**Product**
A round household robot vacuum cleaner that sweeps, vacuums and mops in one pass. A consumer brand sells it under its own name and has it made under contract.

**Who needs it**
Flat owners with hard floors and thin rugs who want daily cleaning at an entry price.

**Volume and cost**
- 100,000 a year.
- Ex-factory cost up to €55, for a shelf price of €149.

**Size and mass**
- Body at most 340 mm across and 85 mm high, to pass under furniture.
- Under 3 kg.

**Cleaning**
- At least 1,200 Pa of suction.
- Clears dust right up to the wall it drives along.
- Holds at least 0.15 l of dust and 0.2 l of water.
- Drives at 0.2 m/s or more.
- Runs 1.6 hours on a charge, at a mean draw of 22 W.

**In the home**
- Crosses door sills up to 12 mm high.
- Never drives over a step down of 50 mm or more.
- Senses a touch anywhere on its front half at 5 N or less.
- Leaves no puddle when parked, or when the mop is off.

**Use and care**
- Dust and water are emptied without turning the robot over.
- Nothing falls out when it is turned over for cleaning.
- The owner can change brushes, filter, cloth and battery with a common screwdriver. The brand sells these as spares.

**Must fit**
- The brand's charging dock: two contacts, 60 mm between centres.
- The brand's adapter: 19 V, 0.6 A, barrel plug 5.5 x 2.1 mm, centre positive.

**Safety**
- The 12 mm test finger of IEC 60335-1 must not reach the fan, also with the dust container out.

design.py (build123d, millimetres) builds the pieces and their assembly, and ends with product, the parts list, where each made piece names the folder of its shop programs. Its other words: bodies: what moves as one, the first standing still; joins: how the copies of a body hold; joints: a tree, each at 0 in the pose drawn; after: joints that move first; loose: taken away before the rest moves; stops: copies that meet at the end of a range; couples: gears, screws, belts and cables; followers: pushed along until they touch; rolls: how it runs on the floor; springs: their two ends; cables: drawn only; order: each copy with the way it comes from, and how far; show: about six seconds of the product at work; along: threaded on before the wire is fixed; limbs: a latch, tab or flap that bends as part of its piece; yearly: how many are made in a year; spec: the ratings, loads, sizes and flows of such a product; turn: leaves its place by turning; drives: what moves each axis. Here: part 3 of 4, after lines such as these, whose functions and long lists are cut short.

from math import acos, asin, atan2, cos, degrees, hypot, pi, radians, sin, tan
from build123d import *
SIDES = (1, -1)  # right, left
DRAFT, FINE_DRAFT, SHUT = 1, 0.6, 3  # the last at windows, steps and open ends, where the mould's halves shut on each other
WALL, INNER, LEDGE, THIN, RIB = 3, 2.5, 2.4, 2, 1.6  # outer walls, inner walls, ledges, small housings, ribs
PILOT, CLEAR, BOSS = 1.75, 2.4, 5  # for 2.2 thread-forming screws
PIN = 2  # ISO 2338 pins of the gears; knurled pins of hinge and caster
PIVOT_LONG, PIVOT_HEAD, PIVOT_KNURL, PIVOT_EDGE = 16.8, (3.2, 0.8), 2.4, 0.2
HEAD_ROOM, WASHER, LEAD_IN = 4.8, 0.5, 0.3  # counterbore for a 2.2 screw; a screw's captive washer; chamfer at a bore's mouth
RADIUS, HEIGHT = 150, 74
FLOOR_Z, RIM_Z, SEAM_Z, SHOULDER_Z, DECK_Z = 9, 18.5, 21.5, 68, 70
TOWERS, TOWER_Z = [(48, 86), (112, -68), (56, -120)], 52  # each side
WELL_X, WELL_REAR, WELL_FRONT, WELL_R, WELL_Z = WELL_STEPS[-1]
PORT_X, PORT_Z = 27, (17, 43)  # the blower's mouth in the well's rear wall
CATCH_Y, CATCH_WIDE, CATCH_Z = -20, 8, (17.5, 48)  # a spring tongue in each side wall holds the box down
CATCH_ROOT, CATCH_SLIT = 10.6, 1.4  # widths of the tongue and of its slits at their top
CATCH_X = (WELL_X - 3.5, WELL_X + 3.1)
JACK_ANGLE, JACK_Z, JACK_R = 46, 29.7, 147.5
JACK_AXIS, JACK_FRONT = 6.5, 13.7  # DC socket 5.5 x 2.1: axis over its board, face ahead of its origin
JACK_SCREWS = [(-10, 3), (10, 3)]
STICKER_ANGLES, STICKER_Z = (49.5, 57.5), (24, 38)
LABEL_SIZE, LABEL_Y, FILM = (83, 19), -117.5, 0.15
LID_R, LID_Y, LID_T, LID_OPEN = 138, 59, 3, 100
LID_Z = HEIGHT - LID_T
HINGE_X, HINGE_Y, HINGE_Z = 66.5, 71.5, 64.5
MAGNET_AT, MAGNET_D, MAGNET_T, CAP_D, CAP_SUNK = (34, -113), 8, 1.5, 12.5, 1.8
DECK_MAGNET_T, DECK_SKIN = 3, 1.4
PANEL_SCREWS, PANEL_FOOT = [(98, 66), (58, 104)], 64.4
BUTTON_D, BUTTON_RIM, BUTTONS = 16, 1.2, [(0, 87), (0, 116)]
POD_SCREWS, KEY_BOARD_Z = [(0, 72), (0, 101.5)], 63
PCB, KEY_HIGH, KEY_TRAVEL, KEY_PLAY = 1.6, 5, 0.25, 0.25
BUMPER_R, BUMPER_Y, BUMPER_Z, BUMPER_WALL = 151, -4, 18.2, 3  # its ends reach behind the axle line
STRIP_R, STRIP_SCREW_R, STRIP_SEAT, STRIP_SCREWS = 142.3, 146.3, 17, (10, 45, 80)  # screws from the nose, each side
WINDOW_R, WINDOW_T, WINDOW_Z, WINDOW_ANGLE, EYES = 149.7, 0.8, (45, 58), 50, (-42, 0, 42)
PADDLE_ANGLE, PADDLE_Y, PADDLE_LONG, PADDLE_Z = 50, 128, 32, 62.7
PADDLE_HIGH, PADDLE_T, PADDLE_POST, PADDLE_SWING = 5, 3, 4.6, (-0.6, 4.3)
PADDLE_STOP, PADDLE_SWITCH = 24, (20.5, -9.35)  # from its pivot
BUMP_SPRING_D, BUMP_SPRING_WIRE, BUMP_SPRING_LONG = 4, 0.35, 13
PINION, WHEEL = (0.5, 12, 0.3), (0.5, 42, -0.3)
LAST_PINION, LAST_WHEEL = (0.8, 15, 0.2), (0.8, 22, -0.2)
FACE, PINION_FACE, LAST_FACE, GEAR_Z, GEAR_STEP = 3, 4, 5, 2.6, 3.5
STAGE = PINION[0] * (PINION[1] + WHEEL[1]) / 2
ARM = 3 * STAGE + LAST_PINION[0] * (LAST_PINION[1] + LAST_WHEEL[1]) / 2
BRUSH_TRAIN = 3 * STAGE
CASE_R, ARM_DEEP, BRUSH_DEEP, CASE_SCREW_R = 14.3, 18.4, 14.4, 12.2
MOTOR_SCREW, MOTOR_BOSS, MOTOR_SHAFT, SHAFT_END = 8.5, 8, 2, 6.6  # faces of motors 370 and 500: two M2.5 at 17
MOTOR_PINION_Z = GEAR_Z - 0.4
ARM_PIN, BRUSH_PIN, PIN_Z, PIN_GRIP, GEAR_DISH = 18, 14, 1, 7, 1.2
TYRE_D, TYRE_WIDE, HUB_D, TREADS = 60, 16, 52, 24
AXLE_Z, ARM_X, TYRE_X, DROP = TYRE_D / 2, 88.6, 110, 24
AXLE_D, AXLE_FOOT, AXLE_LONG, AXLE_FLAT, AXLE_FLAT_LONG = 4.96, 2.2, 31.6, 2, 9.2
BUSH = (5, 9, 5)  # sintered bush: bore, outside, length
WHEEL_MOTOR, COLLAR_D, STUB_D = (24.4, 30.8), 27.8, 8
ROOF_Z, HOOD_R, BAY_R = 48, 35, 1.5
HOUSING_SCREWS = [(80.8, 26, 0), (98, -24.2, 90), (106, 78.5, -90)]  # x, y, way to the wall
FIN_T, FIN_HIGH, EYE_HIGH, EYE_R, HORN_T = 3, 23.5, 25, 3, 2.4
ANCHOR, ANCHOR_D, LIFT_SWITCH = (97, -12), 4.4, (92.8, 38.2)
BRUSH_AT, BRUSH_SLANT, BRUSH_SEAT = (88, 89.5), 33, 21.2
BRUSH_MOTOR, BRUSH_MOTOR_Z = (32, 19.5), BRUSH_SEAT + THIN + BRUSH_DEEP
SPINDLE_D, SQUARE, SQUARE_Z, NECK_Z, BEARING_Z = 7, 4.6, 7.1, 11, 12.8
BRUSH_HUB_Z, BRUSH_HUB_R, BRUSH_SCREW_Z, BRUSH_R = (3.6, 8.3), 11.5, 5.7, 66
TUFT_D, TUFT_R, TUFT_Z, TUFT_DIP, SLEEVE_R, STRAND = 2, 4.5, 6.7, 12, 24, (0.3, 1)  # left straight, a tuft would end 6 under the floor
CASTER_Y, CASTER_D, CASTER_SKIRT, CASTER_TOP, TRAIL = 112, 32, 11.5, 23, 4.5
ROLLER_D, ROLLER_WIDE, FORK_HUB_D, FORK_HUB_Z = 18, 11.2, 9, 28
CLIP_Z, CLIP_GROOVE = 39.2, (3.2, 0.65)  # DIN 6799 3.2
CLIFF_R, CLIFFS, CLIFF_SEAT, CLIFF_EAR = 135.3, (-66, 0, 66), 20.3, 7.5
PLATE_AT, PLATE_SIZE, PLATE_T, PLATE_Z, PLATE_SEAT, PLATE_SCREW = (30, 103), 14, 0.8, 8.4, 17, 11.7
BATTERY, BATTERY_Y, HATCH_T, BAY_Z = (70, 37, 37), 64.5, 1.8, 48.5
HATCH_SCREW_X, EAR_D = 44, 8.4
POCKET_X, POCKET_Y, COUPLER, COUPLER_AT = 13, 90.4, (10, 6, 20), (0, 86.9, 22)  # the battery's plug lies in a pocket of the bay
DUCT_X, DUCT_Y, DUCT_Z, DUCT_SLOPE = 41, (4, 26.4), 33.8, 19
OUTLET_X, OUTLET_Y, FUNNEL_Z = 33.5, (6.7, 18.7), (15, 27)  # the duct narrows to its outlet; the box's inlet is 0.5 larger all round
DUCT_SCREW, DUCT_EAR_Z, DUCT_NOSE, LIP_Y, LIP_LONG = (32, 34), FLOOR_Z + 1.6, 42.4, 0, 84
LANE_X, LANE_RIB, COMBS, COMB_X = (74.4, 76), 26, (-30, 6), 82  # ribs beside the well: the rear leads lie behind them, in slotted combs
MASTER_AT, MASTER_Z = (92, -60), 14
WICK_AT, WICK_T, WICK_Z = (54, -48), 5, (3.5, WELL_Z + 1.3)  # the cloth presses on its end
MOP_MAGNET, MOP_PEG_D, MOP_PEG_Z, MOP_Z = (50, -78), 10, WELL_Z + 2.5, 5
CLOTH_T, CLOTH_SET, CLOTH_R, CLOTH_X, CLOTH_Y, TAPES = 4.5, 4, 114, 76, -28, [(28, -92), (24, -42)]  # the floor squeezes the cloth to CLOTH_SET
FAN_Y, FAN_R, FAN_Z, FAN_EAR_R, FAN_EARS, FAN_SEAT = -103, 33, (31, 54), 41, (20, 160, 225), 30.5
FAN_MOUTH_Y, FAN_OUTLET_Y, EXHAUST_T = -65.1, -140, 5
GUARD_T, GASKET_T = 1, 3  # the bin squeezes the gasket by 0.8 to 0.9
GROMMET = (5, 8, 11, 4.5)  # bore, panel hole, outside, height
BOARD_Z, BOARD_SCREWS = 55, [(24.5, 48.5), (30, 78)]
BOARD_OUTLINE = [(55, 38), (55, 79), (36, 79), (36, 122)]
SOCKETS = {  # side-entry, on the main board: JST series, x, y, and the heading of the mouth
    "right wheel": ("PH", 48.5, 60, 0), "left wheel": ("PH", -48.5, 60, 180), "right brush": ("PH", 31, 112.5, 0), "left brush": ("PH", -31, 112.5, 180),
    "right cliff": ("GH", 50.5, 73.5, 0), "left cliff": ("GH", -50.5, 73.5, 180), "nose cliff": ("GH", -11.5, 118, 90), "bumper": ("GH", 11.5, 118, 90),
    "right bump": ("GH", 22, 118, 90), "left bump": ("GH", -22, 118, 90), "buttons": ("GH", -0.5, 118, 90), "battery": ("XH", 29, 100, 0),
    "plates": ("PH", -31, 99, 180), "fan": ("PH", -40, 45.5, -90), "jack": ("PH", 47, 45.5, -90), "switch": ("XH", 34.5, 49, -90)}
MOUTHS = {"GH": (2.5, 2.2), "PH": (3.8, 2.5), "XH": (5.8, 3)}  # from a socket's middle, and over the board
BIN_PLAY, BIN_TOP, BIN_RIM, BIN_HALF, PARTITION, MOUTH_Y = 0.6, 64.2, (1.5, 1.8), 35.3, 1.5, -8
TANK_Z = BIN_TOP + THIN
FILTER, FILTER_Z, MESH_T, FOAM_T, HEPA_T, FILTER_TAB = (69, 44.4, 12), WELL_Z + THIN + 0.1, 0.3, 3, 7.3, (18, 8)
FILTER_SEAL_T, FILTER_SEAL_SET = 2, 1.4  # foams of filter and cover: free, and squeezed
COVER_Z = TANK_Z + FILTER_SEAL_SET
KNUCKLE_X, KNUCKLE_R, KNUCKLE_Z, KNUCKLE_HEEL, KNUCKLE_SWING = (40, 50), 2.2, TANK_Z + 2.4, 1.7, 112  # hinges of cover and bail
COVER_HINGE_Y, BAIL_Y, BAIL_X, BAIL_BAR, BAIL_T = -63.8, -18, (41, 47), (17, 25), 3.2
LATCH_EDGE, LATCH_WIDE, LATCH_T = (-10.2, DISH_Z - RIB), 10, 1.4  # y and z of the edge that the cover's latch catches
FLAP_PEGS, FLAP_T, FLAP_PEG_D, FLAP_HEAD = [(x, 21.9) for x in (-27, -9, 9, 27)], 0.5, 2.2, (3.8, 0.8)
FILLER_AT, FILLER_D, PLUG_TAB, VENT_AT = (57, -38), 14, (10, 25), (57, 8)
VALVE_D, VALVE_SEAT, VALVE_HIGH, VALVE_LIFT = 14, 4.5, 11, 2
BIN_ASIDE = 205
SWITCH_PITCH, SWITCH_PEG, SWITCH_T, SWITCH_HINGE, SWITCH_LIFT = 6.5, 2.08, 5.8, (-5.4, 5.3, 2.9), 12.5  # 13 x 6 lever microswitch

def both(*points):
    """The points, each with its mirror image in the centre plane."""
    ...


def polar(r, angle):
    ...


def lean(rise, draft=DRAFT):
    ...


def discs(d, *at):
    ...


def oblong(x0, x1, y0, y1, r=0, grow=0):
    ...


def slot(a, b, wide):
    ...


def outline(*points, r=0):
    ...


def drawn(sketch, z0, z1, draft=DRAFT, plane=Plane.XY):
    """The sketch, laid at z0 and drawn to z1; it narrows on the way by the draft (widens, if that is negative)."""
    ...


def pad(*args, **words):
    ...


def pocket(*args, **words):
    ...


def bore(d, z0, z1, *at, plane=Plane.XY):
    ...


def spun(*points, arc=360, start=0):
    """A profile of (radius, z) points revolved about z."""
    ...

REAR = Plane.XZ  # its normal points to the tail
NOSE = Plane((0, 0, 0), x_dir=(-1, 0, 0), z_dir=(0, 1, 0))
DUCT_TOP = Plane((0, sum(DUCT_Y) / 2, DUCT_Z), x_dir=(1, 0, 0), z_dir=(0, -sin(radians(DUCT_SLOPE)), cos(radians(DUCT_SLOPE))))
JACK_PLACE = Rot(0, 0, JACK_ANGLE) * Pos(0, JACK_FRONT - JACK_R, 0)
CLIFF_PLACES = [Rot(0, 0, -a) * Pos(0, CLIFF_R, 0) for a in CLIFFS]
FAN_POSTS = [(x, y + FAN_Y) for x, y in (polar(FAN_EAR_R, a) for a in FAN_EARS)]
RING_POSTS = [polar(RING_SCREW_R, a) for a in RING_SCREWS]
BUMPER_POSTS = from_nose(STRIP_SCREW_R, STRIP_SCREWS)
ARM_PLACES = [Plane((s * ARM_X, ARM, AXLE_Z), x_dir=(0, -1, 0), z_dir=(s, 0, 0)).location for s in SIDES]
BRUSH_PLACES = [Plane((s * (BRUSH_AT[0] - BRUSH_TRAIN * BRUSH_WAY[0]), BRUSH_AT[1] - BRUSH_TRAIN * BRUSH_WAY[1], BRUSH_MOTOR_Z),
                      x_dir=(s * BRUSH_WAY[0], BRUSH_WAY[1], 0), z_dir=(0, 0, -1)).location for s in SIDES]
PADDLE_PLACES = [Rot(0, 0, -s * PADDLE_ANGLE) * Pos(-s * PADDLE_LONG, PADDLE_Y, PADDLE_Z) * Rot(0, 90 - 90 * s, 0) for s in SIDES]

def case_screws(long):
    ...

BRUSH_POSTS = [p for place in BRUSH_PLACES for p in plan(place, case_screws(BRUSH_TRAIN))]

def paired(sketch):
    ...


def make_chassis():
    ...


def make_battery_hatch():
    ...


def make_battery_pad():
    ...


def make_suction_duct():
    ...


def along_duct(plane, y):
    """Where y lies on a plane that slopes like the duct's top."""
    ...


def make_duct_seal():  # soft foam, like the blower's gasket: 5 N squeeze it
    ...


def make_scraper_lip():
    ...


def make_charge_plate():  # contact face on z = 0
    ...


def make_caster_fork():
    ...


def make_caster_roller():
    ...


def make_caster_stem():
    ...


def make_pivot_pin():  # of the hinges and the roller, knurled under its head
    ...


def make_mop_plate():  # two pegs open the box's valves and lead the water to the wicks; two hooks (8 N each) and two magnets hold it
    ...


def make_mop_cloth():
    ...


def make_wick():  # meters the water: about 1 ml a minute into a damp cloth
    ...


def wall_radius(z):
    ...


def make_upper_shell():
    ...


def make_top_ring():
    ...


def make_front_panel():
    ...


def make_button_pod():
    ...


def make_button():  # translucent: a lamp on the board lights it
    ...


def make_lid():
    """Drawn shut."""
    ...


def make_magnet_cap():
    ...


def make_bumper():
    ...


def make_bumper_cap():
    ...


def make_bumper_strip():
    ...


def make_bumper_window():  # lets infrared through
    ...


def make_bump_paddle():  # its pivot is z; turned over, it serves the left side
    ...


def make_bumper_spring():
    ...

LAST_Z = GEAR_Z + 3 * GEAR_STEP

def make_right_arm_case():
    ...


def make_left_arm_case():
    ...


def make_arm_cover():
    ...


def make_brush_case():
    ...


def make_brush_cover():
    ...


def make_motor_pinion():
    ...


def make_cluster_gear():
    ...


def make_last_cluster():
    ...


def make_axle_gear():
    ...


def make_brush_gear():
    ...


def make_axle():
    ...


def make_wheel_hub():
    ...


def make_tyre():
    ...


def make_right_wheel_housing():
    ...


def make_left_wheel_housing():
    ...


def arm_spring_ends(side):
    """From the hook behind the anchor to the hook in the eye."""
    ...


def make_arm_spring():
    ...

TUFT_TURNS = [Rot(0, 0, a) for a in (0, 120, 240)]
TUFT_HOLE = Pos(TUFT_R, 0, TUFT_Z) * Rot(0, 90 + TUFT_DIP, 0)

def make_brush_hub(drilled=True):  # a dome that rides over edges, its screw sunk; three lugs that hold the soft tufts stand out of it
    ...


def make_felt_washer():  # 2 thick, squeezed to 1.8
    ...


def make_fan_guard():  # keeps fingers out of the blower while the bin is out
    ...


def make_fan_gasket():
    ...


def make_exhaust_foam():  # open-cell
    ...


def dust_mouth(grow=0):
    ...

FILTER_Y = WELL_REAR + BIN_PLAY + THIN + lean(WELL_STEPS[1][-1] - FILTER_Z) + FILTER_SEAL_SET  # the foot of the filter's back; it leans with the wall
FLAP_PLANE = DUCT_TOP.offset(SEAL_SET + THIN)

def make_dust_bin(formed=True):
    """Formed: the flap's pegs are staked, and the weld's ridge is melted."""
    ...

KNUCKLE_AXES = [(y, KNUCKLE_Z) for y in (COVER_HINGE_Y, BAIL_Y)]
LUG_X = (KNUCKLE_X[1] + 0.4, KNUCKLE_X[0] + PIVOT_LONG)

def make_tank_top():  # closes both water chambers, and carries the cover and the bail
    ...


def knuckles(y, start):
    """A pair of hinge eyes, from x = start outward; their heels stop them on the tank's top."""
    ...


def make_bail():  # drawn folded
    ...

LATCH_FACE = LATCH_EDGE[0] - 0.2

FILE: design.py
def make_bin_cover():  # its latch holds 11 N, against 3 N of the seal
    top, z = FILTER_Z + FILTER[1], LATCH_EDGE[1]
    pegs = both((15, FILTER_Y + FILTER[2] - lean(FILTER[1]) + 1.6))
    latch = outline((LATCH_FACE - 0.1, z + 0.5), (LATCH_FACE + 0.8, z - 1.2), (LATCH_FACE + 0.8, z - 1.5), (LATCH_FACE - 0.5, z - 3.2), (LATCH_FACE - LATCH_T + 0.15, z - 3.2),
                    (LATCH_FACE - LATCH_T - 0.15, COVER_Z), (LATCH_FACE, COVER_Z))
    with BuildPart() as cover:
        pad(dust_mouth(3.6) + oblong(-8, 8, MOUTH_Y - 4, MOUTH_Y + 9, 4), COVER_Z, COVER_Z + THIN, 0)  # with a tab over the dish
        pad(paired(oblong(BIN_HALF, KNUCKLE_X[1], COVER_HINGE_Y, COVER_HINGE_Y + 6)), COVER_Z, COVER_Z + THIN, 0)
        knuckles(COVER_HINGE_Y, BIN_HALF + 3.3)
        add(drawn(latch, -LATCH_WIDE, LATCH_WIDE, 0, Plane.YZ) & drawn(oblong(-LATCH_WIDE / 2, LATCH_WIDE / 2, -RADIUS, 0), COVER_Z, z - 4, FINE_DRAFT))
        pad(paired(oblong(14, 15.6, WELL_REAR + 6.5, WELL_REAR + 13)), COVER_Z, top + 0.2)  # holds the filter down
        pad(discs(3.3, *pegs), COVER_Z, top - 1.5)  # pegs with a lead-in press the filter's top on its seal
        pad(discs(3.1, *pegs), top - 1.5, top - 4, 20)
        pad(paired(oblong(25, 26.4, WELL_REAR + 8, MOUTH_Y)), COVER_Z + THIN, LID_Z - 0.2, 0)  # ribs
    return cover.part


def make_cover_seal():  # soft foam, pressed flat on the tank's top
    with BuildPart() as seal:
        pad(dust_mouth(3) - dust_mouth(0.5), 0, FILTER_SEAL_T, 0)
    return seal.part


def make_inlet_flap():  # the air lifts it; at rest it keeps the dust in
    along = lambda y: along_duct(FLAP_PLANE, y)
    with BuildPart() as flap:
        pad(oblong(0.6 - BIN_HALF, BIN_HALF - 0.6, along(OUTLET_Y[0] - 2.2), along(DUCT_Y[1] - 2), 1), 0, FLAP_T, 0)
        bore(FLAP_PEG_D + 0.25, 0, FLAP_T, *[(x, along(y)) for x, y in FLAP_PEGS])
    return flap.part


def filter_plan(grow=0):
    return oblong(-FILTER[0] / 2, FILTER[0] / 2, 0, FILTER[1], 3, grow)


def make_filter_frame():  # its open back lies on z = 0
    with BuildPart() as frame:
        pad(filter_plan(), 0, FILTER[2])
        pocket(filter_plan(-1.6), 0, HEPA_T + FOAM_T + MESH_T)
        with Locations((0, FILTER[1] / 2)):
            with GridLocations(15.8, 19.6, 4, 2):
                pocket(oblong(-6.9, 6.9, -8.8, 8.8, 1), FILTER[2], HEPA_T, 0)
        # a pull tab, and the key: back to front it lands on the tank's top, 6 short of home, and the cover won't shut
        pad(oblong(-FILTER_TAB[0] / 2, FILTER_TAB[0] / 2, FILTER[1] - 2.1, FILTER[1] - 0.3), FILTER[2], FILTER[2] + FILTER_TAB[1])
    return frame.part


def make_filter_seal():  # stuck on the HEPA pack; the frame's rim presses on it too
    with BuildPart() as seal:
        pad(filter_plan(-0.3) - filter_plan(-2.9), 0, FILTER_SEAL_T, 0)
    return seal.part


def make_filter_foam():  # open-cell
    with BuildPart() as foam:
        pad(filter_plan(-1.8), 0, FOAM_T, 0)
    return foam.part


def make_tank_plug():  # airtight; its tab stands out over the box's side
    r, (wide, reach) = FILLER_D / 2, PLUG_TAB
    with BuildPart() as plug:
        add(spun((0, 1.5), (r + 2.5, 1.5), (r + 2.5, 0), (r + 0.2, 0), (r + 0.2, -3.5), (r - 0.5, -4.5), (r - 2, -4.5), (r - 2.2, 0), (0, 0)))
        pad(slot((r, 0), (reach - wide / 2, 0), wide), 0, 1.5, 0)
        pad(slot((reach - 3.5, -2.5), (reach - 3.5, 2.5), 2), 1.5, 2.7, 15)  # grip
    return plug.part


# ---------------------------------------------------------------- circuit boards

KEY_BOARD, KEY_WIRES_Y = (-9, 9, 57, 123), (60.5, 65.5)
JACK_BOARD, JACK_WIRES = (-14, 14, -9, 8), (0, 5)


def main_board_corners():
    return BOARD_OUTLINE + [(-x, y) for x, y in BOARD_OUTLINE[::-1]]


def make_board(shape, screws):
    with BuildPart() as board:
        pad(shape, 0, PCB, 0)
        bore(CLEAR, 0, PCB, *screws)
    return board.part


def make_main_board():
    return make_board(outline(*main_board_corners(), r=2), both(*BOARD_SCREWS))


def make_button_board():
    return make_board(oblong(*KEY_BOARD, 2), POD_SCREWS)


def make_jack_board():
    legs = slot((-1, 0), (1, 0), 1) + slot((-1, -6), (1, -6), 1) + slot((4.7, -4), (4.7, -2), 1)  # for the socket
    return make_board(oblong(*JACK_BOARD, 2) - legs, JACK_SCREWS)


# ---------------------------------------------------------------- bought parts

def make_screw(d, long, head, high, point, washer=0):
    """Pan head with a cross recess; washer: the diameter of its captive washer or flange."""
    seat = WASHER if washer else 0
    with BuildPart() as screw:
        add(spun((0, -long), (0.1 * d if point > 1 else d / 2 - point, -long), (d / 2, point - long), (d / 2, seat), (head / 2, seat), (head / 2, seat + high * 0.55),
                 (head * 0.32, seat + high), (0, seat + high)))
        if washer:
            pad(discs(washer), 0, seat, 0)
        pocket(oblong(-head / 4, head / 4, -0.3, 0.3) + oblong(-0.3, 0.3, -head / 4, head / 4), seat + high, seat + high * 0.4, 0)
    return screw.part


def make_valve_body():
    """A lip seals on the mop's peg; over it lie the seat and the cage of the poppet's spring."""
    r, lip = VALVE_D / 2, MOP_PEG_D / 2 - 0.3
    with BuildPart() as body:
        add(spun((lip + 0.7, 0), (r, 0), (r, VALVE_SEAT), (2.5, VALVE_SEAT), (2.5, VALVE_SEAT - 1.2), (lip + 0.5, VALVE_SEAT - 1.2), (lip + 0.5, 1.8), (lip, 1.4), (lip, 0.7)))
        pad(oblong(-r + 1.4, r - 1.4, -1.5, 1.5), VALVE_SEAT, VALVE_HIGH, 0)
        pocket(oblong(-4, 4, -2, 2), VALVE_SEAT, VALVE_SEAT + 1.2 + VALVE_LIFT, 0)
        bore(2.1, VALVE_SEAT, VALVE_HIGH)
    return body.part


def make_valve_poppet():  # its stem ends 1 over the box's underside
    with BuildPart() as poppet:
        pad(discs(2), 1, VALVE_HIGH, 0)
        pad(discs(7), VALVE_SEAT, VALVE_SEAT + 1.2, 0)
    return poppet.part


def make_vent_valve():
    with BuildPart() as valve:
        add(spun((0, -1), (2, -1), (4.2, -0.3), (4.2, 0), (1.05, 0), (1.05, THIN), (1.5, THIN), (0.7, THIN + 1.5), (0, THIN + 1.5)))
    return valve.part


def make_pin(long):
    with BuildPart() as pin:
        pad(discs(PIN), 0, long, 0)
        chamfer(pin.edges().filter_by(GeomType.CIRCLE), 0.2)
    return pin.part


def make_ring(bore_d, outer, high):
    with BuildPart() as ring:
        pad(discs(outer), 0, high, 0)
        if bore_d:
            bore(bore_d, 0, high)
    return ring.part


def make_block(x, y, z, r):
    with BuildPart() as block:
        pad(oblong(-x / 2, x / 2, -y / 2, y / 2, r), 0, z, 0)
    return block.part


def make_clip():
    with BuildPart() as clip:
        pad(discs(7) - discs(3.2) - outline((0, 1.3), (0, -1.3), (4, -1.6), (4, 1.6)), 0, 0.6, 0)
    return clip.part


def make_grommet():
    inner, hole, outer, high = GROMMET
    with BuildPart() as grommet:
        pad(discs(outer) - discs(inner), 0, high, 0)
        pocket(discs(outer + 1) - discs(hole), high / 3, 2 * high / 3, 0)
    return grommet.part


def make_motor(d, long, encoder):
    with BuildPart() as motor:
        pad(discs(d), 0, -long, 0)
        fillet(motor.edges().filter_by(GeomType.CIRCLE), 0.8)
        pocket(discs(d + 1) - discs(d - 0.6), 2.5 - long, 2.8 - long, 0)  # seam of the end cap
        pad(discs(MOTOR_BOSS), 0, 1.5, 0)
        if encoder:
            pad(discs(1.6, (0, 9), (0, -9)), -long, -long - 1, 0)  # terminals, soldered in the encoder's board
            pad(discs(d - 1), -long - 1, -long - 2.2, 0)
            pad(oblong(8, 11, -5, 5), -long - 2.2, -long - 6, 0)  # socket
            pad(oblong(-9.5, -8, -4.5, -1) + oblong(-9.5, -8, 1, 4.5), -long - 2.2, -long - 5.5, 0)  # Hall sensors
        else:
            pad(oblong(-11, -10.6, 3, 5) + oblong(-11, -10.6, -5, -3), -long, -long - 2.5, 0)  # solder tags
        bore(MOTOR_SHAFT + 0.06, 1.5, -long - 3 if encoder else 2 - long)
        bore(2.5, 0, -3, (0, MOTOR_SCREW), (0, -MOTOR_SCREW))
    return motor.part


def make_rotor(long, encoder):
    with BuildPart() as rotor:
        pad(discs(MOTOR_SHAFT), SHAFT_END, -long - 3 if encoder else 2.1 - long, 0)
        pad(discs(MOTOR_SHAFT + 0.04), GEAR_Z, GEAR_Z + FACE, 0)  # knurl
        if encoder:
            pad(discs(14), -long - 2.6, -long - 5.6, 0)  # magnet disc
    return rotor.part


def make_blower():
    """Inlet hood below, scroll in the middle, motor on top; its axis is z."""
    low, high = FAN_Z
    mouth, outlet = FAN_MOUTH_Y - FAN_Y, FAN_OUTLET_Y - FAN_Y
    scroll = lambda grow: discs(2 * (FAN_R + grow)) + oblong(-22 - grow, 22 + grow, outlet + grow, 0)
    hood = lambda grow: discs(2 * (PORT_X - 1 + grow)) + oblong(1 - PORT_X - grow, PORT_X - 1 + grow, 0, mouth - 0.3 + grow)
    with BuildPart() as blower:
        pad(scroll(0), low, high, 0)
        pad(hood(0), PORT_Z[0], low, 0)
        pad(oblong(1 - PORT_X, PORT_X - 1, FAN_R - 4, mouth), *PORT_Z, 0)
        pad(discs(36), high, high + 9, 5)
        for x, y in FAN_POSTS:
            pad(slot((x * 0.7, (y - FAN_Y) * 0.7), (x, y - FAN_Y), GROMMET[2] + 1), FAN_SEAT + GROMMET[3] / 3, FAN_SEAT + 2 * GROMMET[3] / 3, 0)
        bore(GROMMET[1], low, high, *[(x, y - FAN_Y) for x, y in FAN_POSTS])
        pocket(scroll(-2), low + 2, high - 2, 0)
        pocket(hood(-4), PORT_Z[0] + 2, low, 0)
        pocket(oblong(5 - PORT_X, PORT_X - 5, FAN_R + 0.5, mouth), PORT_Z[0] + 4, PORT_Z[1] - 4, 0)
        bore(26, low, low + 2)
        bore(3.06, high - 2, high + 7)
    return blower.part


def make_impeller():
    low, high = FAN_Z
    with BuildPart() as impeller:
        pad(discs(52), high - 4.2, high - 3, 0)
        pad(discs(52) - discs(26), low + 3, low + 4.2, 0)
        with PolarLocations(0, 9):
            pad(slot((13, 2), (21, -13), 1.2), low + 4.2, high - 4.2, 0)
        pad(discs(3), high - 3, high + 6.9, 0)
    return impeller.part


def make_switch_case():
    with BuildPart() as case:
        pad(oblong(-6.4, 6.4, -1.5, 5, 0.4), 0, SWITCH_T, 0)
        bore(2, 0, SWITCH_T, *both((SWITCH_PITCH / 2, 0)))
        pocket(oblong(-2.75, -0.25, 2.2, 5), 2.05, 3.75, 0)  # the plunger's guide
        bore(1.3, 1.2, 4.6, SWITCH_HINGE[:2])
        with GridLocations(5.08, 0, 3, 1):
            pad(oblong(-0.25, 0.25, -5, -1.5), 2.3, 3.5, 0)  # terminals
    return case.part


def make_switch_lever():
    with BuildPart() as lever:
        with Locations(Location(SWITCH_HINGE, (0, 0, SWITCH_LIFT))):
            Cylinder(0.6, 3.2)
            with Locations((5.4, 0, 0)):
                Box(10.8, 0.3, 3.2)
        pad(discs(1.6, (-1.5, SWITCH_HINGE[2])), -4, -6.1, 0, REAR)  # plunger
    return lever.part


def make_key_body():
    with BuildPart() as key:
        pad(oblong(-3, 3, -3, 3), 0, 3.5, 0)
        pad(oblong(-4.5, 4.5, 1.9, 2.6) + oblong(-4.5, 4.5, -2.6, -1.9), 0, 0.3, 0)
        bore(3.6, 3.5, 2 - KEY_TRAVEL)
    return key.part


def make_master_housing():
    with BuildPart() as housing:
        pad(oblong(-7.5, 7.5, -5.25, 5.25), 0, 1.5, 0)
        pad(oblong(-6.75, 6.75, -4.25, 4.25), 0, -10.5, 0)
        pad(oblong(-7.15, 7.15, -2, 2), -1.7, -5, 6)  # catches
        pad(oblong(-0.25, 0.25, -1.4, 1.4) + oblong(4.75, 5.25, -1.4, 1.4), -10.5, -16.5, 0)
        pocket(oblong(-5.8, 5.8, -3.7, 3.7), 1.5, -4, 0)
        bore(1.3, -4.2, 4.2, (0, 0.75), plane=REAR)
    return housing.part


def make_master_rocker():
    with BuildPart() as rocker:
        with Locations(Location((0, 0, 0.75), (0, -11, 0))):
            pad(outline((-5, -1), (5, -1), (5, 2), (0, 1.4), (-5, 2)), -3.6, 3.6, 0, REAR)
            pad(discs(1.2), -4.1, 4.1, 0, REAR)
    return rocker.part


def make_jack():
    with BuildPart() as jack:
        pad(oblong(-4.5, 4.5, -JACK_FRONT, 3.5 - JACK_FRONT), 0, 11, 0)
        pad(oblong(-4.5, 4.5, 0, JACK_AXIS) + discs(8.1, (0, JACK_AXIS)), -0.8, JACK_FRONT - 1, 0, REAR)
        bore(6.4, JACK_FRONT, JACK_FRONT - 9.5, (0, JACK_AXIS), plane=REAR)
        pad(discs(2, (0, JACK_AXIS)), JACK_FRONT - 9.5, JACK_FRONT - 1, 0, REAR)
        pad(oblong(-1, 1, -0.2, 0.2) + oblong(-1, 1, -6.2, -5.8) + oblong(4.5, 4.9, -4, -2), 2, -3.5, 0)  # solder legs
        pad(oblong(4, 4.9, -4, -2), 0, 2, 0)
    return jack.part


def make_cliff_sensor():
    with BuildPart() as sensor:
        pad(oblong(-11, 11, -3.7, 3.7, 1), 0, -1.5, 0)
        pad(oblong(-9.8, 3.4, -3.2, 3.2), 0, 8, 0)
        bore(4.2, -1.5, 1.5, (-6.3, 0), (-0.1, 0))
        pad(discs(3, (-6.3, 0), (-0.1, 0)), 1.5, -1, 12)  # emitter and receiver
        bore(CLEAR, 0, -1.5, (CLIFF_EAR, 0))
    return sensor.part


def make_battery():
    x, y, z = BATTERY
    with BuildPart() as pack:
        pad(oblong(-y / 2, y / 2, 0, z, 9), -x / 2, x / 2, 0, Plane.YZ)
    return pack.part


def make_coupler():
    """Plug and socket, mated."""
    x, y, z = COUPLER
    with BuildPart() as coupler:
        pad(oblong(-x / 2, x / 2, -y / 2, y / 2, 0.5), z * 0.3, z, 0)
        pad(oblong(-x / 2, x / 2, -y / 2, y / 2, 0.5, -0.4), 0, z * 0.3, 0)
        pad(oblong(x / 2 - 0.5, x / 2 + 1.2, -1.5, 1.5), z * 0.1, z * 0.5, 0)  # latch
    return coupler.part

def make_tuft():
    """Straight when free; drawn as it lies bent on the floor, about the brush's axis."""
    (wide, high), dip = STRAND, radians(TUFT_DIP)
    root = SLEEVE_R - 2
    z = TUFT_Z - (root - TUFT_R) * tan(dip)
    bend = (z - high / 2) / (1 - cos(dip))
    lands, tip = bend * sin(dip), BRUSH_R - root
    with BuildSketch() as side:
        with BuildLine():
            for rise in (0, high):
                RadiusArc((0, z - high / 2 + rise), (lands, rise), -bend)
            Polyline((lands, 0), (tip, 0), (tip, high), (lands, high))
            Line((0, z - high / 2), (0, z + high / 2))
        make_face()
    with BuildPart() as tuft:
        with Locations(TUFT_HOLE):
            pad(discs(TUFT_D + 0.08), 0, (SLEEVE_R - TUFT_R) / cos(dip), 0)
        for fan in (-8, -4, 0, 4, 8):
            with Locations(Location((root, fan / 12, 0), (0, 0, fan))):
                pad(side.sketch, -wide / 2, wide / 2, 0, REAR)
    return tuft.part


def make_hepa_pack():
    with BuildPart() as pack:
        pad(filter_plan(-1.8), 0, HEPA_T, 0)
        with Locations((0, FILTER[1] / 2)):
            with GridLocations(4, 0, 15, 1):
                pocket(oblong(-1.6, 1.6, -17, 17), 0, HEPA_T - 1, 11)  # pleats
    return pack.part


def make_sticker():
    (low, high), (start, end) = STICKER_Z, STICKER_ANGLES
    with BuildPart() as sticker:
        add(spun((wall_radius(low), low), (wall_radius(low) + FILM, low), (wall_radius(high) + FILM, high), (wall_radius(high), high), arc=end - start, start=start - 90))
    return sticker.part


# ---------------------------------------------------------------- assembly

FLIP = Rot(180, 0, 0)
LID_PLACE = Pos(0, HINGE_Y, HINGE_Z) * Rot(-LID_OPEN, 0, 0) * Pos(0, -HINGE_Y, -HINGE_Z)
BIN_PLACE = Pos(0, BIN_ASIDE, -WELL_Z) * Rot(0, 0, 180)
FILTER_PLACE = BIN_PLACE * Pos(0, FILTER_Y, FILTER_Z) * Rot(DRAFT, 0, 0) * NOSE.location
WHEEL_PLACES = [place * Pos(ARM, 0, TYRE_X - ARM_X) for place in ARM_PLACES]
HUB_PLACES = [Pos(s * BRUSH_AT[0], BRUSH_AT[1]) * Rot(0, 0, 90 - s * (90 + BRUSH_SLANT)) for s in SIDES]
PIVOT_PLACES = [*[Pos(s * (HINGE_X + PIVOT_LONG / 2), HINGE_Y, HINGE_Z) * Rot(0, s * 90, 0) for s in SIDES],
                Pos(PIVOT_LONG / 2, CASTER_Y - TRAIL, ROLLER_D / 2) * Rot(0, 90, 0),
                *[BIN_PLACE * Pos(s * LUG_X[1], y, z) * Rot(0, s * 90, 0) for y, z in KNUCKLE_AXES for s in SIDES]]
LIFT_PLACES = [Pos(x, y, ROOF_Z) for x, y in both(LIFT_SWITCH)]
BUMP_PLACES = [place * Pos(*PADDLE_SWITCH, -SWITCH_T / 2) for place in PADDLE_PLACES]
BUMP_SPRING_PLACES = [place * Pos(PADDLE_LONG, -PADDLE_T / 2, 0) * Rot(90, 0, 0) for place in PADDLE_PLACES]
MASTER_PLACE = Pos(*MASTER_AT, MASTER_Z) * FLIP
JACK_BOARD_PLACE = JACK_PLACE * Pos(0, 0, JACK_Z + JACK_AXIS + PCB) * Rot(0, 180, 0)  # the socket hangs under it, legs up
EYE_Z, EYE_SIZE = sum(WINDOW_Z) / 2, (9, 9, 3)
EYE_R_IN = BUMPER_R - BUMPER_WALL + lean(EYE_Z - BUMPER_Z, FINE_DRAFT) - 0.08
EYE_PLACES = [Rot(0, 0, -a) * Pos(0, EYE_R_IN, EYE_Z) * Rot(90 - FINE_DRAFT, 0, 0) for a in EYES]


def at(points, z):
    return [Pos(p[0], p[1], z) for p in points]


def spot(place, *point):
    return [round(v, 3) for v in (place * Pos(*point)).position]


def between(a, b):
    return Plane(a, z_dir=b - a).location


if __name__ == "__main__":
    small, small_long, big = (make_screw(*size) for size in
                                         [(2.2, 6.5, 4.2, 1.83, 1.76), (2.2, 9.5, 4.2, 1.83, 1.76), (2.9, 9.5, 5.5, 2.41, 2.32)])
    motor_screw, wheel_screw = make_screw(2.5, 5 - WASHER, 5, 2.1, 0.3, 6), make_screw(2.5, 6 - WASHER, 5, 2.1, 0.3, 6)
    small_flanged, big_flanged = make_screw(2.2, 6.5, 4.2, 1.5, 1.76, 6), make_screw(2.9, 9.5, 5.5, 2, 2.32, 7)
    arm_pin, brush_pin, bush, magnet = make_pin(ARM_PIN), make_pin(BRUSH_PIN), make_ring(*BUSH), make_ring(0, MAGNET_D, MAGNET_T)
    pinion, cluster, last_cluster, axle_gear, brush_gear = make_motor_pinion(), make_cluster_gear(), make_last_cluster(), make_axle_gear(), make_brush_gear()
    axle, hub, tyre, arm_cover, arm_spring = make_axle(), make_wheel_hub(), make_tyre(), make_arm_cover(), make_arm_spring()
    wheel_motor, wheel_rotor = make_motor(*WHEEL_MOTOR, True), make_rotor(WHEEL_MOTOR[1], True)
    brush_motor, brush_rotor = make_motor(*BRUSH_MOTOR, False), make_rotor(BRUSH_MOTOR[1], False)
    brush_case, brush_cover, brush_hub, tuft, felt_washer = make_brush_case(), make_brush_cover(), make_brush_hub(), make_tuft(), make_felt_washer()
    switch_case, switch_lever, key_body, key_plunger = make_switch_case(), make_switch_lever(), make_key_body(), make_ring(0, 3.5, KEY_HIGH - 2)
    button, cap, plate, wick, paddle, bump_spring = make_button(), make_magnet_cap(), make_charge_plate(), make_wick(), make_bump_paddle(), make_bumper_spring()
    cliff_sensor, eye, grommet, deck_magnet = make_cliff_sensor(), make_block(*EYE_SIZE, 1), make_grommet(), make_ring(0, MAGNET_D, DECK_MAGNET_T)
    tape, pivot_pin, plug = make_block(40, 20, MOP_Z - CLOTH_SET, 2), make_pivot_pin(), make_tank_plug()
    valve_body, poppet, vent_valve = make_valve_body(), make_valve_poppet(), make_vent_valve()
    gearboxes = ARM_PLACES + BRUSH_PLACES
    key_z = KEY_BOARD_Z + PCB

    assembly = Compound(children=[
        Location() * make_chassis(),  # Chassis-1
        Location() * make_upper_shell(),  # Upper shell-1
        *[place * FLIP * big for place in at(both(*TOWERS), TOWER_Z - LEDGE)],  # Shell screw
        Location() * make_top_ring(),  # Top ring-1
        *[place * FLIP * small for place in at(RING_POSTS, SHOULDER_Z - THIN)],  # Ring screw
        Pos(0, LABEL_Y, DECK_Z - FILM) * make_block(*LABEL_SIZE, FILM, 2),  # Deck label-1
        Location() * make_sticker(),  # Wall label-1
        Location() * make_front_panel(),  # Front panel-1
        *[place * FLIP * small for place in at(both(*PANEL_SCREWS), PANEL_FOOT - THIN)],  # Panel screw
        LID_PLACE * make_lid(),  # Lid-1
        *[place * pivot_pin for place in PIVOT_PLACES],  # Pivot pin
        *[LID_PLACE * place * Rot(0, 0, turn) * cap for place, turn in zip(at(both(MAGNET_AT), 0), (0, 180))],  # Magnet cap
        *[LID_PLACE * place * magnet for place in at(both(MAGNET_AT), LID_Z + CAP_SUNK - MAGNET_T)],  # Lid magnet
        *[place * deck_magnet for place in at(both(MAGNET_AT), DECK_Z - DECK_SKIN - DECK_MAGNET_T)],  # Deck magnet
        Location() * make_button_pod(),  # Button pod-1
        *[place * button for place in at(BUTTONS, 0)],  # Button
        Pos(0, 0, KEY_BOARD_Z) * make_button_board(),  # Button board-1
        *[place * key_body for place in at(BUTTONS, key_z)],  # Key switch
        *[place * key_plunger for place in at(BUTTONS, key_z + 2)],  # Key plunger
        *[place * FLIP * small for place in at(POD_SCREWS, KEY_BOARD_Z)],  # Pod screw

        Location() * make_bumper(),  # Bumper-1
        Location() * make_bumper_cap(),  # Bumper cap-1
        Location() * make_bumper_window(),  # Bumper window-1
        Location() * make_bumper_strip(),  # Bumper strip-1
        *[place * FLIP * small for place in at(BUMPER_POSTS, STRIP_SEAT)],  # Strip screw
        *[place * eye for place in EYE_PLACES],  # Infrared sensor
        *[place * paddle for place in PADDLE_PLACES],  # Bump paddle
        *[Pos(place.position) * Pos(0, 0, -PADDLE_HIGH / 2 - 0.2) * FLIP * small_flanged for place in PADDLE_PLACES],  # Paddle screw
        *[place * bump_spring for place in BUMP_SPRING_PLACES],  # Bumper spring
        *[place * switch_case for place in BUMP_PLACES],  # Bump switch
        *[place * switch_lever for place in BUMP_PLACES],  # Bump lever

        ARM_PLACES[0] * make_right_arm_case(),  # Right arm case-1
        ARM_PLACES[1] * make_left_arm_case(),  # Left arm case-1
        *[place * arm_cover for place in ARM_PLACES],  # Arm cover
        *[place * p * small for place in ARM_PLACES for p in at(case_screws(ARM), ARM_DEEP + THIN)],  # Arm screw
        *[place * wheel_motor for place in ARM_PLACES],  # Wheel motor
        *[place * wheel_rotor for place in ARM_PLACES],  # Wheel rotor
        *[place * Pos(0, s * MOTOR_SCREW, THIN) * motor_screw for place in gearboxes for s in SIDES],  # Motor screw
        *[place * Pos(0, 0, MOTOR_PINION_Z) * pinion for place in gearboxes],  # Motor pinion
        *[place * Pos(k * STAGE, 0, PIN_Z) * arm_pin for place in ARM_PLACES for k in (1, 2, 3)],  # Arm pin
        *[place * Pos((k + 1) * STAGE, 0, GEAR_Z + k * GEAR_STEP) * cluster for place in gearboxes for k in (0, 1)],  # Cluster gear
        *[place * Pos(3 * STAGE, 0, GEAR_Z + 2 * GEAR_STEP) * last_cluster for place in ARM_PLACES],  # Last cluster
        *[place * Pos(ARM, 0, LAST_Z) * axle_gear for place in ARM_PLACES],  # Axle gear
        *[place * Pos(ARM, 0, AXLE_FOOT) * axle for place in ARM_PLACES],  # Axle
        *[place * Pos(ARM, 0, z) * bush for place in ARM_PLACES for z in (THIN, ARM_DEEP)],  # Axle bush
        *[place * hub for place in WHEEL_PLACES],  # Wheel hub
        *[place * tyre for place in WHEEL_PLACES],  # Tyre
        *[place * Pos(0, 0, TYRE_WIDE - THIN) * wheel_screw for place in WHEEL_PLACES],  # Wheel screw
        Location() * make_right_wheel_housing(),  # Right wheel housing-1
        Location() * make_left_wheel_housing(),  # Left wheel housing-1
        *[place * big for place in at(both(*HOUSING_SCREWS), AXLE_Z + LEDGE)],  # Housing screw
        *[between(*arm_spring_ends(s)) * arm_spring for s in SIDES],  # Arm spring
        *[place * small_flanged for place in at(both(ANCHOR), AXLE_Z + EYE_HIGH + 1)],  # Anchor screw
        *[place * switch_case for place in LIFT_PLACES],  # Lift switch
        *[place * switch_lever for place in LIFT_PLACES],  # Lift lever

        *[place * brush_case for place in BRUSH_PLACES],  # Brush case
        *[place * brush_cover for place in BRUSH_PLACES],  # Brush cover
        *[place * brush_motor for place in BRUSH_PLACES],  # Brush motor
        *[place * brush_rotor for place in BRUSH_PLACES],  # Brush rotor
        *[place * Pos(k * STAGE, 0, PIN_Z) * brush_pin for place in BRUSH_PLACES for k in (1, 2)],  # Brush pin
        *[place * Pos(BRUSH_TRAIN, 0, GEAR_Z + 2 * GEAR_STEP) * brush_gear for place in BRUSH_PLACES],  # Brush gear
        *[place * FLIP * small_long for place in at(BRUSH_POSTS, BRUSH_SEAT - 1.6)],  # Gearbox screw
        *[place * felt_washer for place in at(both(BRUSH_AT), NECK_Z)],  # Felt washer
        *[place * brush_hub for place in HUB_PLACES],  # Brush hub
        *[place * turn * tuft for place in HUB_PLACES for turn in TUFT_TURNS],  # Bristle tuft
        *[place * FLIP * small for place in at(both(BRUSH_AT), BRUSH_SCREW_Z)],  # Brush screw

        Pos(0, CASTER_Y) * make_caster_fork(),  # Caster fork-1
        Pos(0, CASTER_Y) * make_caster_stem(),  # Caster stem-1
        Pos(0, CASTER_Y, CLIP_Z) * make_clip(),  # Caster clip-1
        Pos(0, CASTER_Y - TRAIL, ROLLER_D / 2) * Rot(0, 90, 0) * make_caster_roller(),  # Caster roller-1
        *[place * Pos(0, 0, CLIFF_SEAT) * cliff_sensor for place in CLIFF_PLACES],  # Cliff sensor
        *[place * Pos(CLIFF_EAR, 0, CLIFF_SEAT - 1.5) * FLIP * small for place in CLIFF_PLACES],  # Cliff screw
        *[place * plate for place in at(both(PLATE_AT), PLATE_Z)],  # Charge plate
        *[place * small for place in at(both((PLATE_AT[0], PLATE_AT[1] - PLATE_SCREW)), PLATE_SEAT + PLATE_T)],  # Plate screw
        Pos(0, BATTERY_Y, FLOOR_Z + HATCH_T) * make_battery(),  # Battery pack-1
        Pos(COUPLER_AT) * make_coupler(),  # Battery plug-1
        Pos(0, BATTERY_Y, BAY_Z - 1) * make_battery_pad(),  # Battery pad-1
        Location() * make_battery_hatch(),  # Battery hatch-1
        *[place * FLIP * small for place in at(both((HATCH_SCREW_X, BATTERY_Y)), FLOOR_Z + THIN)],  # Hatch screw
        MASTER_PLACE * make_master_housing(),  # Master switch-1
        MASTER_PLACE * make_master_rocker(),  # Master rocker-1
        JACK_BOARD_PLACE * make_jack_board(),  # Jack board-1
        JACK_BOARD_PLACE * Pos(0, 0, PCB) * make_jack(),  # Charging jack-1
        *[JACK_BOARD_PLACE * place * FLIP * small for place in at(JACK_SCREWS, 0)],  # Jack screw
        Pos(0, 0, BOARD_Z) * make_main_board(),  # Main board-1
        *[place * small for place in at(both(*BOARD_SCREWS), BOARD_Z + PCB)],  # Board screw

        Location() * make_suction_duct(),  # Suction duct-1
        DUCT_TOP.location * make_duct_seal(),  # Duct seal-1
        Pos(0, LIP_Y) * make_scraper_lip(),  # Scraper lip-1
        *[place * FLIP * small for place in at(both(DUCT_SCREW), FLOOR_Z - LEDGE + THIN)],  # Duct screw
        Pos(0, FAN_Y) * make_blower(),  # Blower-1
        Pos(0, FAN_Y) * make_impeller(),  # Impeller-1
        *[place * grommet for place in at(FAN_POSTS, FAN_SEAT)],  # Blower grommet
        *[place * big_flanged for place in at(FAN_POSTS, FAN_SEAT + GROMMET[3])],  # Blower screw
        Pos(0, FAN_MOUTH_Y, sum(PORT_Z) / 2) * NOSE.location * make_fan_guard(),  # Fan guard-1
        Pos(0, FAN_MOUTH_Y + GUARD_T, sum(PORT_Z) / 2) * NOSE.location * make_fan_gasket(),  # Fan gasket-1
        Pos(0, FAN_OUTLET_Y, sum(FAN_Z) / 2) * REAR.location * make_exhaust_foam(),  # Exhaust foam-1
        *[place * Pos(0, WICK_T / 2) * REAR.location * wick for place in at(both(WICK_AT), 0)],  # Wick
        *[place * tape for place in at(both(*TAPES), CLOTH_SET)],  # Hook tape
        *[place * magnet for place in at(both(MOP_MAGNET), FLOOR_Z)],  # Chassis magnet
        *[place * magnet for place in at(both(MOP_MAGNET), FLOOR_Z - MAGNET_T)],  # Mop magnet
        Location() * make_mop_plate(),  # Mop plate-1
        Location() * make_mop_cloth(),  # Mop cloth-1

        BIN_PLACE * make_dust_bin(),  # Dust bin-1
        BIN_PLACE * make_bin_cover(),  # Bin cover-1
        BIN_PLACE * Pos(0, 0, COVER_Z - FILTER_SEAL_T) * make_cover_seal(),  # Cover seal-1
        BIN_PLACE * FLAP_PLANE.location * make_inlet_flap(),  # Inlet flap-1
        FILTER_PLACE * make_filter_frame(),  # Filter frame-1
        FILTER_PLACE * Pos(0, 0, -FILTER_SEAL_T) * make_filter_seal(),  # Filter seal-1
        FILTER_PLACE * make_hepa_pack(),  # HEPA pack-1
        FILTER_PLACE * Pos(0, 0, HEPA_T) * make_filter_foam(),  # Filter foam-1
        FILTER_PLACE * Pos(0, FILTER[1] / 2, HEPA_T + FOAM_T) * make_block(FILTER[0] - 3.8, FILTER[1] - 3.8, MESH_T, 1.2),  # Filter mesh-1
        BIN_PLACE * make_tank_top(),  # Tank top-1
        BIN_PLACE * make_bail(),  # Bail-1
        *[BIN_PLACE * place * Rot(0, 0, turn) * plug for place, turn in zip(at(both(FILLER_AT), TANK_Z), (0, 180))],  # Tank plug
        *[BIN_PLACE * place * vent_valve for place in at(both(VENT_AT), BIN_TOP)],  # Vent valve
        *[BIN_PLACE * place * valve_body for place in at(both(WICK_AT), WELL_Z)],  # Tank valve
        *[BIN_PLACE * place * poppet for place in at(both(WICK_AT), WELL_Z)],  # Valve poppet
    ])


# ---------------------------------------------------------------- product

def each(name, count, start=0):
    return [f"{name}-{start + k + 1}" for k in range(count)]


def made(name, material, finish, **more):
    return {name: {"folder": name.lower().replace(" ", "_"), "material": material, "finish": finish, **more}}


def bought(what, *names, **more):
    return {name: {"bought": what, **more} for name in names}


def put(copies, way=None, travel=30):
    return {"put": [copies] if isinstance(copies, str) else copies, **({"from": list(way), "travel": travel} if way else {})}


def group(name, *steps):
    return {"group": name, "steps": list(steps)}


def hinge(name, on, moves, point, axis, **more):
    return {"name": name, "type": "hinge", "on": on, "moves": moves, "at": list(point), "axis": list(axis), **more}


def lead(d, colours, start, *points, socket=None, pitch=2):
    """Cores side by side, from a body, through points on the frame, level into the mouth of a socket of the main board."""
    way = [Vector(*p) for p in points]
    if socket:
        series, x, y, heading = SOCKETS[socket]
        out, (reach, rise) = Vector(*polar(1, heading)), MOUTHS[series]
        way.append(Vector(x, y, BOARD_Z + PCB + rise) + out * reach)
    legs = [(b - a).normalized() for a, b in zip(way, way[1:])]
    heads = [legs[0], *[(a + b).normalized() for a, b in zip(legs, legs[1:])], -out if socket else legs[-1]]
    across = [out.cross(Vector(UP)) if socket else Vector(UP)]
    for head in heads[-2::-1]:
        across.insert(0, (across[0] - head * across[0].dot(head)).normalized())
    rounded = lambda v: [round(c, 2) for c in v]
    return [{"d": d, "finish": f"{colour} plastic",
             "through": [[start if k == 0 or not socket else "frame", rounded(p + side * pitch * (core - (len(colours) - 1) / 2)), rounded(head)]
                         for k, (p, head, side) in enumerate(zip(way, heads, across))]} for core, colour in enumerate(colours)]


def shank(d, pitch, long):
    """The thread of a bought screw; a negative pitch forms its own."""
    return [{"male": True, "d": d, "pitch": pitch, "from": [0, 0, 0], "to": [0, 0, -long]}]


UP, DOWN, ACROSS, AHEAD, BEHIND = (0, 0, 1), (0, 0, -1), (1, 0, 0), (0, 1, 0), (0, -1, 0)
SATIN, GLOSS, BLACK, NATURAL = "#2c2c2a plastic", "#060606 plastic", "black plastic", "white plastic"
FINE_RATIO, LAST_RATIO = WHEEL[1] / PINION[1], LAST_WHEEL[1] / LAST_PINION[1]
MOTOR_THREADS = [{"male": False, "d": 2.5, "pitch": 0.45, "from": [0, s * MOTOR_SCREW, 0], "to": [0, s * MOTOR_SCREW, -3]} for s in SIDES]
WHEEL_DRIVE = "brushed DC motor 370, 12 V, 6000 rpm, 3 mN m, with knurled shaft and magnetic encoder"
BRUSH_DRIVE = "brushed DC motor 500, 12 V, 5600 rpm, 1.2 mN m, with knurled shaft"
BLOWER = "brushless blower motor unit 14.4 V 15 W, 1400 Pa, ball bearings, with driver and speed output"
MICROSWITCH, KEY = "lever microswitch 12.8 x 6.5, 3 A", "surface-mount tact switch 6 x 6 x 5, 1.6 N, 50 mA"
MASTER = "snap-in rocker switch KCD11, for a cut-out of 13.5 x 8.5, 6 A"
TANK_VALVE = "self-closing tank valve 14, silicone body with lip seal, sprung poppet, 1 N"
SCREW = {"material": "steel", "finish": "zinc steel"}

bodies, joints, couples, followers, stops, springs = {"frame": ["Chassis-1"]}, [], [], [], [], []
limbs, joins, drives, cables, subassemblies = [], [], [], [], []


def gear_train(name, on, place, axis, gears, ratios):
    """gears: the copies of each shaft, from the motor to the output; every shaft follows the next."""
    shafts = [f"{name} rotor", *[f"{name} gear {k}" for k in range(1, len(gears) - 1)], name]
    for k, (shaft, copies) in enumerate(zip(shafts, gears)):
        bodies[shaft] = copies
        joints.append(hinge(shaft, on, shaft, spot(place, ARM if k == 4 else k * STAGE, 0, GEAR_Z + k * GEAR_STEP + 1), axis))
    for k, ratio in enumerate(ratios):
        couples.append({"follows": shafts[k], "drive": shafts[k + 1], "ratio": -ratio, "between": [gears[k][0], gears[k + 1][0]]})


def microswitch(name, place, number, striker):
    case, lever = f"{name.split()[1].title()} switch-{number}", f"{name.split()[1].title()} lever-{number}"
    bodies[name] = [lever]
    joints.append(hinge(name, "frame", name, spot(place, *SWITCH_HINGE), Plane(place).z_dir * -1, range=[0, 10.5]))
    followers.append({"joint": name, "between": [lever, striker], "toward": -1})
    return case, lever

for i, (s, hand) in enumerate(zip(SIDES, ("right", "left"))):
    n, out, inward = i + 1, (s, 0, 0), (-s, 0, 0)
    case, housing, arm = f"{hand.title()} arm case-1", f"{hand.title()} wheel housing-1", f"{hand} arm"
    flank = lambda *points: [(s * x, y, z) for x, y, z in points]

    # wheel module
    pins, clusters, bushes = each("Arm pin", 3, 3 * i), each("Cluster gear", 2, 2 * i), each("Axle bush", 2, 2 * i)
    motor, motor_screws, arm_screws = [f"Wheel motor-{n}", f"Wheel rotor-{n}"], each("Motor screw", 2, 2 * i), each("Arm screw", 3, 3 * i)
    bodies[arm] = [case, f"Arm cover-{n}", motor[0], *pins, *bushes, *motor_screws, *arm_screws]
    joints.append(hinge(arm, "frame", arm, (s * TYRE_X, ARM, AXLE_Z), ACROSS, range=[0, DROP], lifted=True))
    stops += [{"joint": arm, "at": end, "between": [case, housing]} for end in (0, DROP)]
    anchor, horn = arm_spring_ends(s)
    springs.append({"copy": f"Arm spring-{n}", "from": ["frame", list(anchor)], "to": [arm, list(horn)]})
    gear_train(f"{hand} wheel", arm, ARM_PLACES[i], (-1, 0, 0), [[f"Motor pinion-{n}", motor[1]], clusters[:1], clusters[1:], [f"Last cluster-{n}"],
               [f"Axle gear-{n}", f"Axle-{n}", f"Wheel hub-{n}", f"Tyre-{n}", f"Wheel screw-{n}"]], [FINE_RATIO] * 3 + [LAST_RATIO])
    drives.append({"joint": f"{hand} wheel", "by": motor, "rated": 0.14, "peak": 0.3, "speed": 510})  # the bridge's current limit sets the peak
    lift_switch = microswitch(f"{hand} lift switch", LIFT_PLACES[i], n, case)
    joins += [*[[pin, case, "press"] for pin in pins], [bushes[0], case, "press"], [bushes[1], f"Arm cover-{n}", "press"], [f"Motor pinion-{n}", motor[1], "press"],
              [f"Axle gear-{n}", f"Axle-{n}", "press"], [f"Tyre-{n}", f"Wheel hub-{n}", "overmould"], [lift_switch[0], housing, "press"]]
    subassemblies += [
        group(f"{hand} axle", put(f"Axle-{n}"), put(f"Axle gear-{n}", out)),
        group(f"{hand} cover", put(f"Arm cover-{n}"), put(bushes[1], inward)),
        group(f"{hand} tyred wheel", put(f"Wheel hub-{n}"), {"put": [f"Tyre-{n}"], "in_place": "poured"}),  # injected round the hub
        group(f"{hand} module", put(case), put(bushes[0], out), put(pins, out), put(motor, inward), put(motor_screws, out), put(f"Motor pinion-{n}", out),
              put(clusters[0], out), put(clusters[1], out), put(f"Last cluster-{n}", out), put(f"@{hand} axle", out), put(f"@{hand} cover", out),
              put(arm_screws, out), put(f"@{hand} tyred wheel", out), put(f"Wheel screw-{n}", out))]

    # side brush
    pins, clusters, tufts = each("Brush pin", 2, 2 * i), each("Cluster gear", 2, 4 + 2 * i), each("Bristle tuft", 3, 3 * i)
    motor = [f"Brush motor-{n}", f"Brush rotor-{n}"]
    gear_train(f"{hand} brush", "frame", BRUSH_PLACES[i], (0, 0, s), [[f"Motor pinion-{n + 2}", motor[1]], clusters[:1], clusters[1:],
               [f"Brush gear-{n}", f"Brush hub-{n}", f"Brush screw-{n}", f"Felt washer-{n}", *tufts]], [FINE_RATIO] * 3)
    drives.append({"joint": f"{hand} brush", "by": motor, "rated": 0.035, "peak": 0.15, "speed": 780})
    joins += [*[[pin, f"Brush case-{n}", "press"] for pin in pins], [f"Motor pinion-{n + 2}", motor[1], "press"], [f"Brush cover-{n}", f"Brush case-{n}", "press"],
              *[[t, f"Brush hub-{n}", "press"] for t in tufts]]  # each tuft is folded round a staple that bites into its hole
    subassemblies += [
        group(f"{hand} gearbox", put(f"Brush case-{n}"), put(pins, DOWN), put(motor, UP), put(each("Motor screw", 2, 4 + 2 * i), DOWN),
              put(f"Motor pinion-{n + 2}", DOWN), put(clusters[0], DOWN), put(clusters[1], DOWN), put(f"Brush gear-{n}", DOWN), put(f"Brush cover-{n}", DOWN)),
        group(f"{hand} side brush", put(f"Brush hub-{n}"),
              *[put(t, Plane(HUB_PLACES[i] * turn * TUFT_HOLE).z_dir, 12) for t, turn in zip(tufts, TUFT_TURNS)])]

    # the bumper's paddle, with its spring and switch
    paddle = f"{hand} paddle"
    bodies[paddle] = [f"Bump paddle-{n}"]
    joints.append(hinge(paddle, "frame", paddle, spot(PADDLE_PLACES[i], 0, 0, 0), (0, 0, -s), range=list(PADDLE_SWING)))
    followers.append({"joint": paddle, "between": [f"Bump paddle-{n}", "Bumper-1"], "toward": -1})
    stops.append({"joint": paddle, "at": PADDLE_SWING[0], "between": [f"Bump paddle-{n}", "Upper shell-1"]})
    springs.append({"copy": f"Bumper spring-{n}", "from": [paddle, spot(BUMP_SPRING_PLACES[i], 0, 0, 0)], "to": ["frame", spot(BUMP_SPRING_PLACES[i], 0, 0, BUMP_SPRING_LONG)]})
    joins.append([microswitch(f"{hand} bump switch", BUMP_PLACES[i], n, f"Bump paddle-{n}")[0], "Upper shell-1", "press"])

    # the well's catch, and the box's outlet valve, which the mop's peg lifts
    half = (CATCH_ROOT + CATCH_SLIT) / 2
    limbs.append({"name": f"{hand} catch", "of": "Upper shell-1", "at": [s * (WELL_X + INNER / 2), CATCH_Y, CATCH_Z[1] - 1], "axis": [0, -s, 0], "range": [0, 3.2],
                  "box": [[min(s * x for x in CATCH_X), CATCH_Y - half, CATCH_Z[0] - 0.5], [max(s * x for x in CATCH_X), CATCH_Y + half, CATCH_Z[1] - 1]]})
    followers.append({"joint": f"{hand} catch", "between": [f"{hand} catch", "Dust bin-1"], "toward": -1})
    bodies[f"{hand} valve"] = [f"Valve poppet-{n}"]
    joints.append({"name": f"{hand} valve", "type": "slide", "on": "bin", "moves": f"{hand} valve", "at": spot(BIN_PLACE, s * WICK_AT[0], WICK_AT[1], WELL_Z + VALVE_HIGH),
                   "axis": list(UP), "range": [0, VALVE_LIFT]})
    followers.append({"joint": f"{hand} valve", "between": [f"Valve poppet-{n}", "Mop plate-1"], "toward": -1})
    stops += [{"joint": f"{hand} valve", "at": end, "between": [f"Valve poppet-{n}", f"Tank valve-{n}"]} for end in (0, VALVE_LIFT)]

    # a button
    bodies[f"button {n}"] = [f"Button-{n}", f"Key plunger-{n}"]  # the button only rests on the plunger, and takes its play alone
    joints.append({"name": f"button {n}", "type": "slide", "on": "frame", "moves": f"button {n}", "at": [*BUTTONS[i], HEIGHT], "axis": list(DOWN),
                   "range": [-KEY_PLAY, KEY_TRAVEL], "holds_by": [f"Key plunger-{n}", f"Key switch-{n}"]})
    stops += [{"joint": f"button {n}", "at": -KEY_PLAY, "between": [f"Button-{n}", "Button pod-1"]},
              {"joint": f"button {n}", "at": KEY_TRAVEL, "between": [f"Key plunger-{n}", f"Key switch-{n}"]}]
    joins += [[f"Pivot pin-{n}", "Front panel-1", "press"], [f"Magnet cap-{n}", "Lid-1", "glue"], [f"Lid magnet-{n}", f"Magnet cap-{n}", "glue"],
              [f"Deck magnet-{n}", "Upper shell-1", "glue"], [f"Key switch-{n}", "Button board-1", "solder"], [f"Wick-{n}", "Mop plate-1", "press"],
              [f"Chassis magnet-{n}", "Chassis-1", "glue"], [f"Mop magnet-{n}", "Mop plate-1", "glue"], [f"Mop magnet-{n}", f"Chassis magnet-{n}", "magnet"],
              [f"Tank valve-{n}", "Dust bin-1", "press"], [f"Vent valve-{n}", "Tank top-1", "snap"], [f"Tank plug-{n}", "Tank top-1", "press"],
              [f"Pivot pin-{n + 3}", "Tank top-1", "press"], [f"Pivot pin-{n + 5}", "Tank top-1", "press"]]

    cliff_top = spot(CLIFF_PLACES[1 + s], -3.2, 0, CLIFF_SEAT + 8)
    cables += [
        *lead(1.3, ["red", "black"], arm, *flank((ARM_X - WHEEL_MOTOR[1] - 6, ARM - 9.5, AXLE_Z), (46, 44, 33), (43.5, 44, 41), (46, 51, 46.5), (53, 58, 47.5), (59, 60, 53)), socket=f"{hand} wheel"),
        *lead(1, ["green", "black"], "frame", *flank((LIFT_SWITCH[0], LIFT_SWITCH[1] - 5, ROOF_Z + 2.9), (88, 28.5, 51), (81, 29, 50.5), (75, 37, 49.5),
              (63, 41, 50), (58, 48, 53), (58, 56, 57.5)), socket=f"{hand} wheel"),
        *lead(1, ["yellow", "black"], "frame", spot(BRUSH_PLACES[i], -10.8, 0, -BRUSH_MOTOR[1] - 2), *flank((42, 114.5, 60)), socket=f"{hand} brush"),
        *lead(1, ["white", "black"], "frame", cliff_top, *flank((121, 58, 39), (117, 63, 50), (108, 72, 54), (93, 80, 54), (70, 83, 54), (60, 78, 58)), socket=f"{hand} cliff"),
        *lead(1, ["blue", "black"], "frame", spot(BUMP_PLACES[i], 0, -5, 2.9), *flank((72, 83, 61), (60, 93, 60), (47, 101, 62.5), (40, 112, 63.5), (39, 126, 57), (38, 132, 44),
              (33, 133, 34), (25, 134, 36), (22, 134, 48), (22, 129, 57.5)), socket=f"{hand} bump"),
        *lead(1, ["white", "black"], "bumper", *[(*polar(EYE_R_IN - 2, 90 - s * a), EYE_Z + 2) for a in (EYES[-1] - 1.7, 30, 20, 10, 1.7)])]

COMBED = lambda s, z: [(s * COMB_X, y, z) for y in (COMBS[0] - 4, COMBS[0] + 4, COMBS[1] - 6, COMBS[1] + 2)]
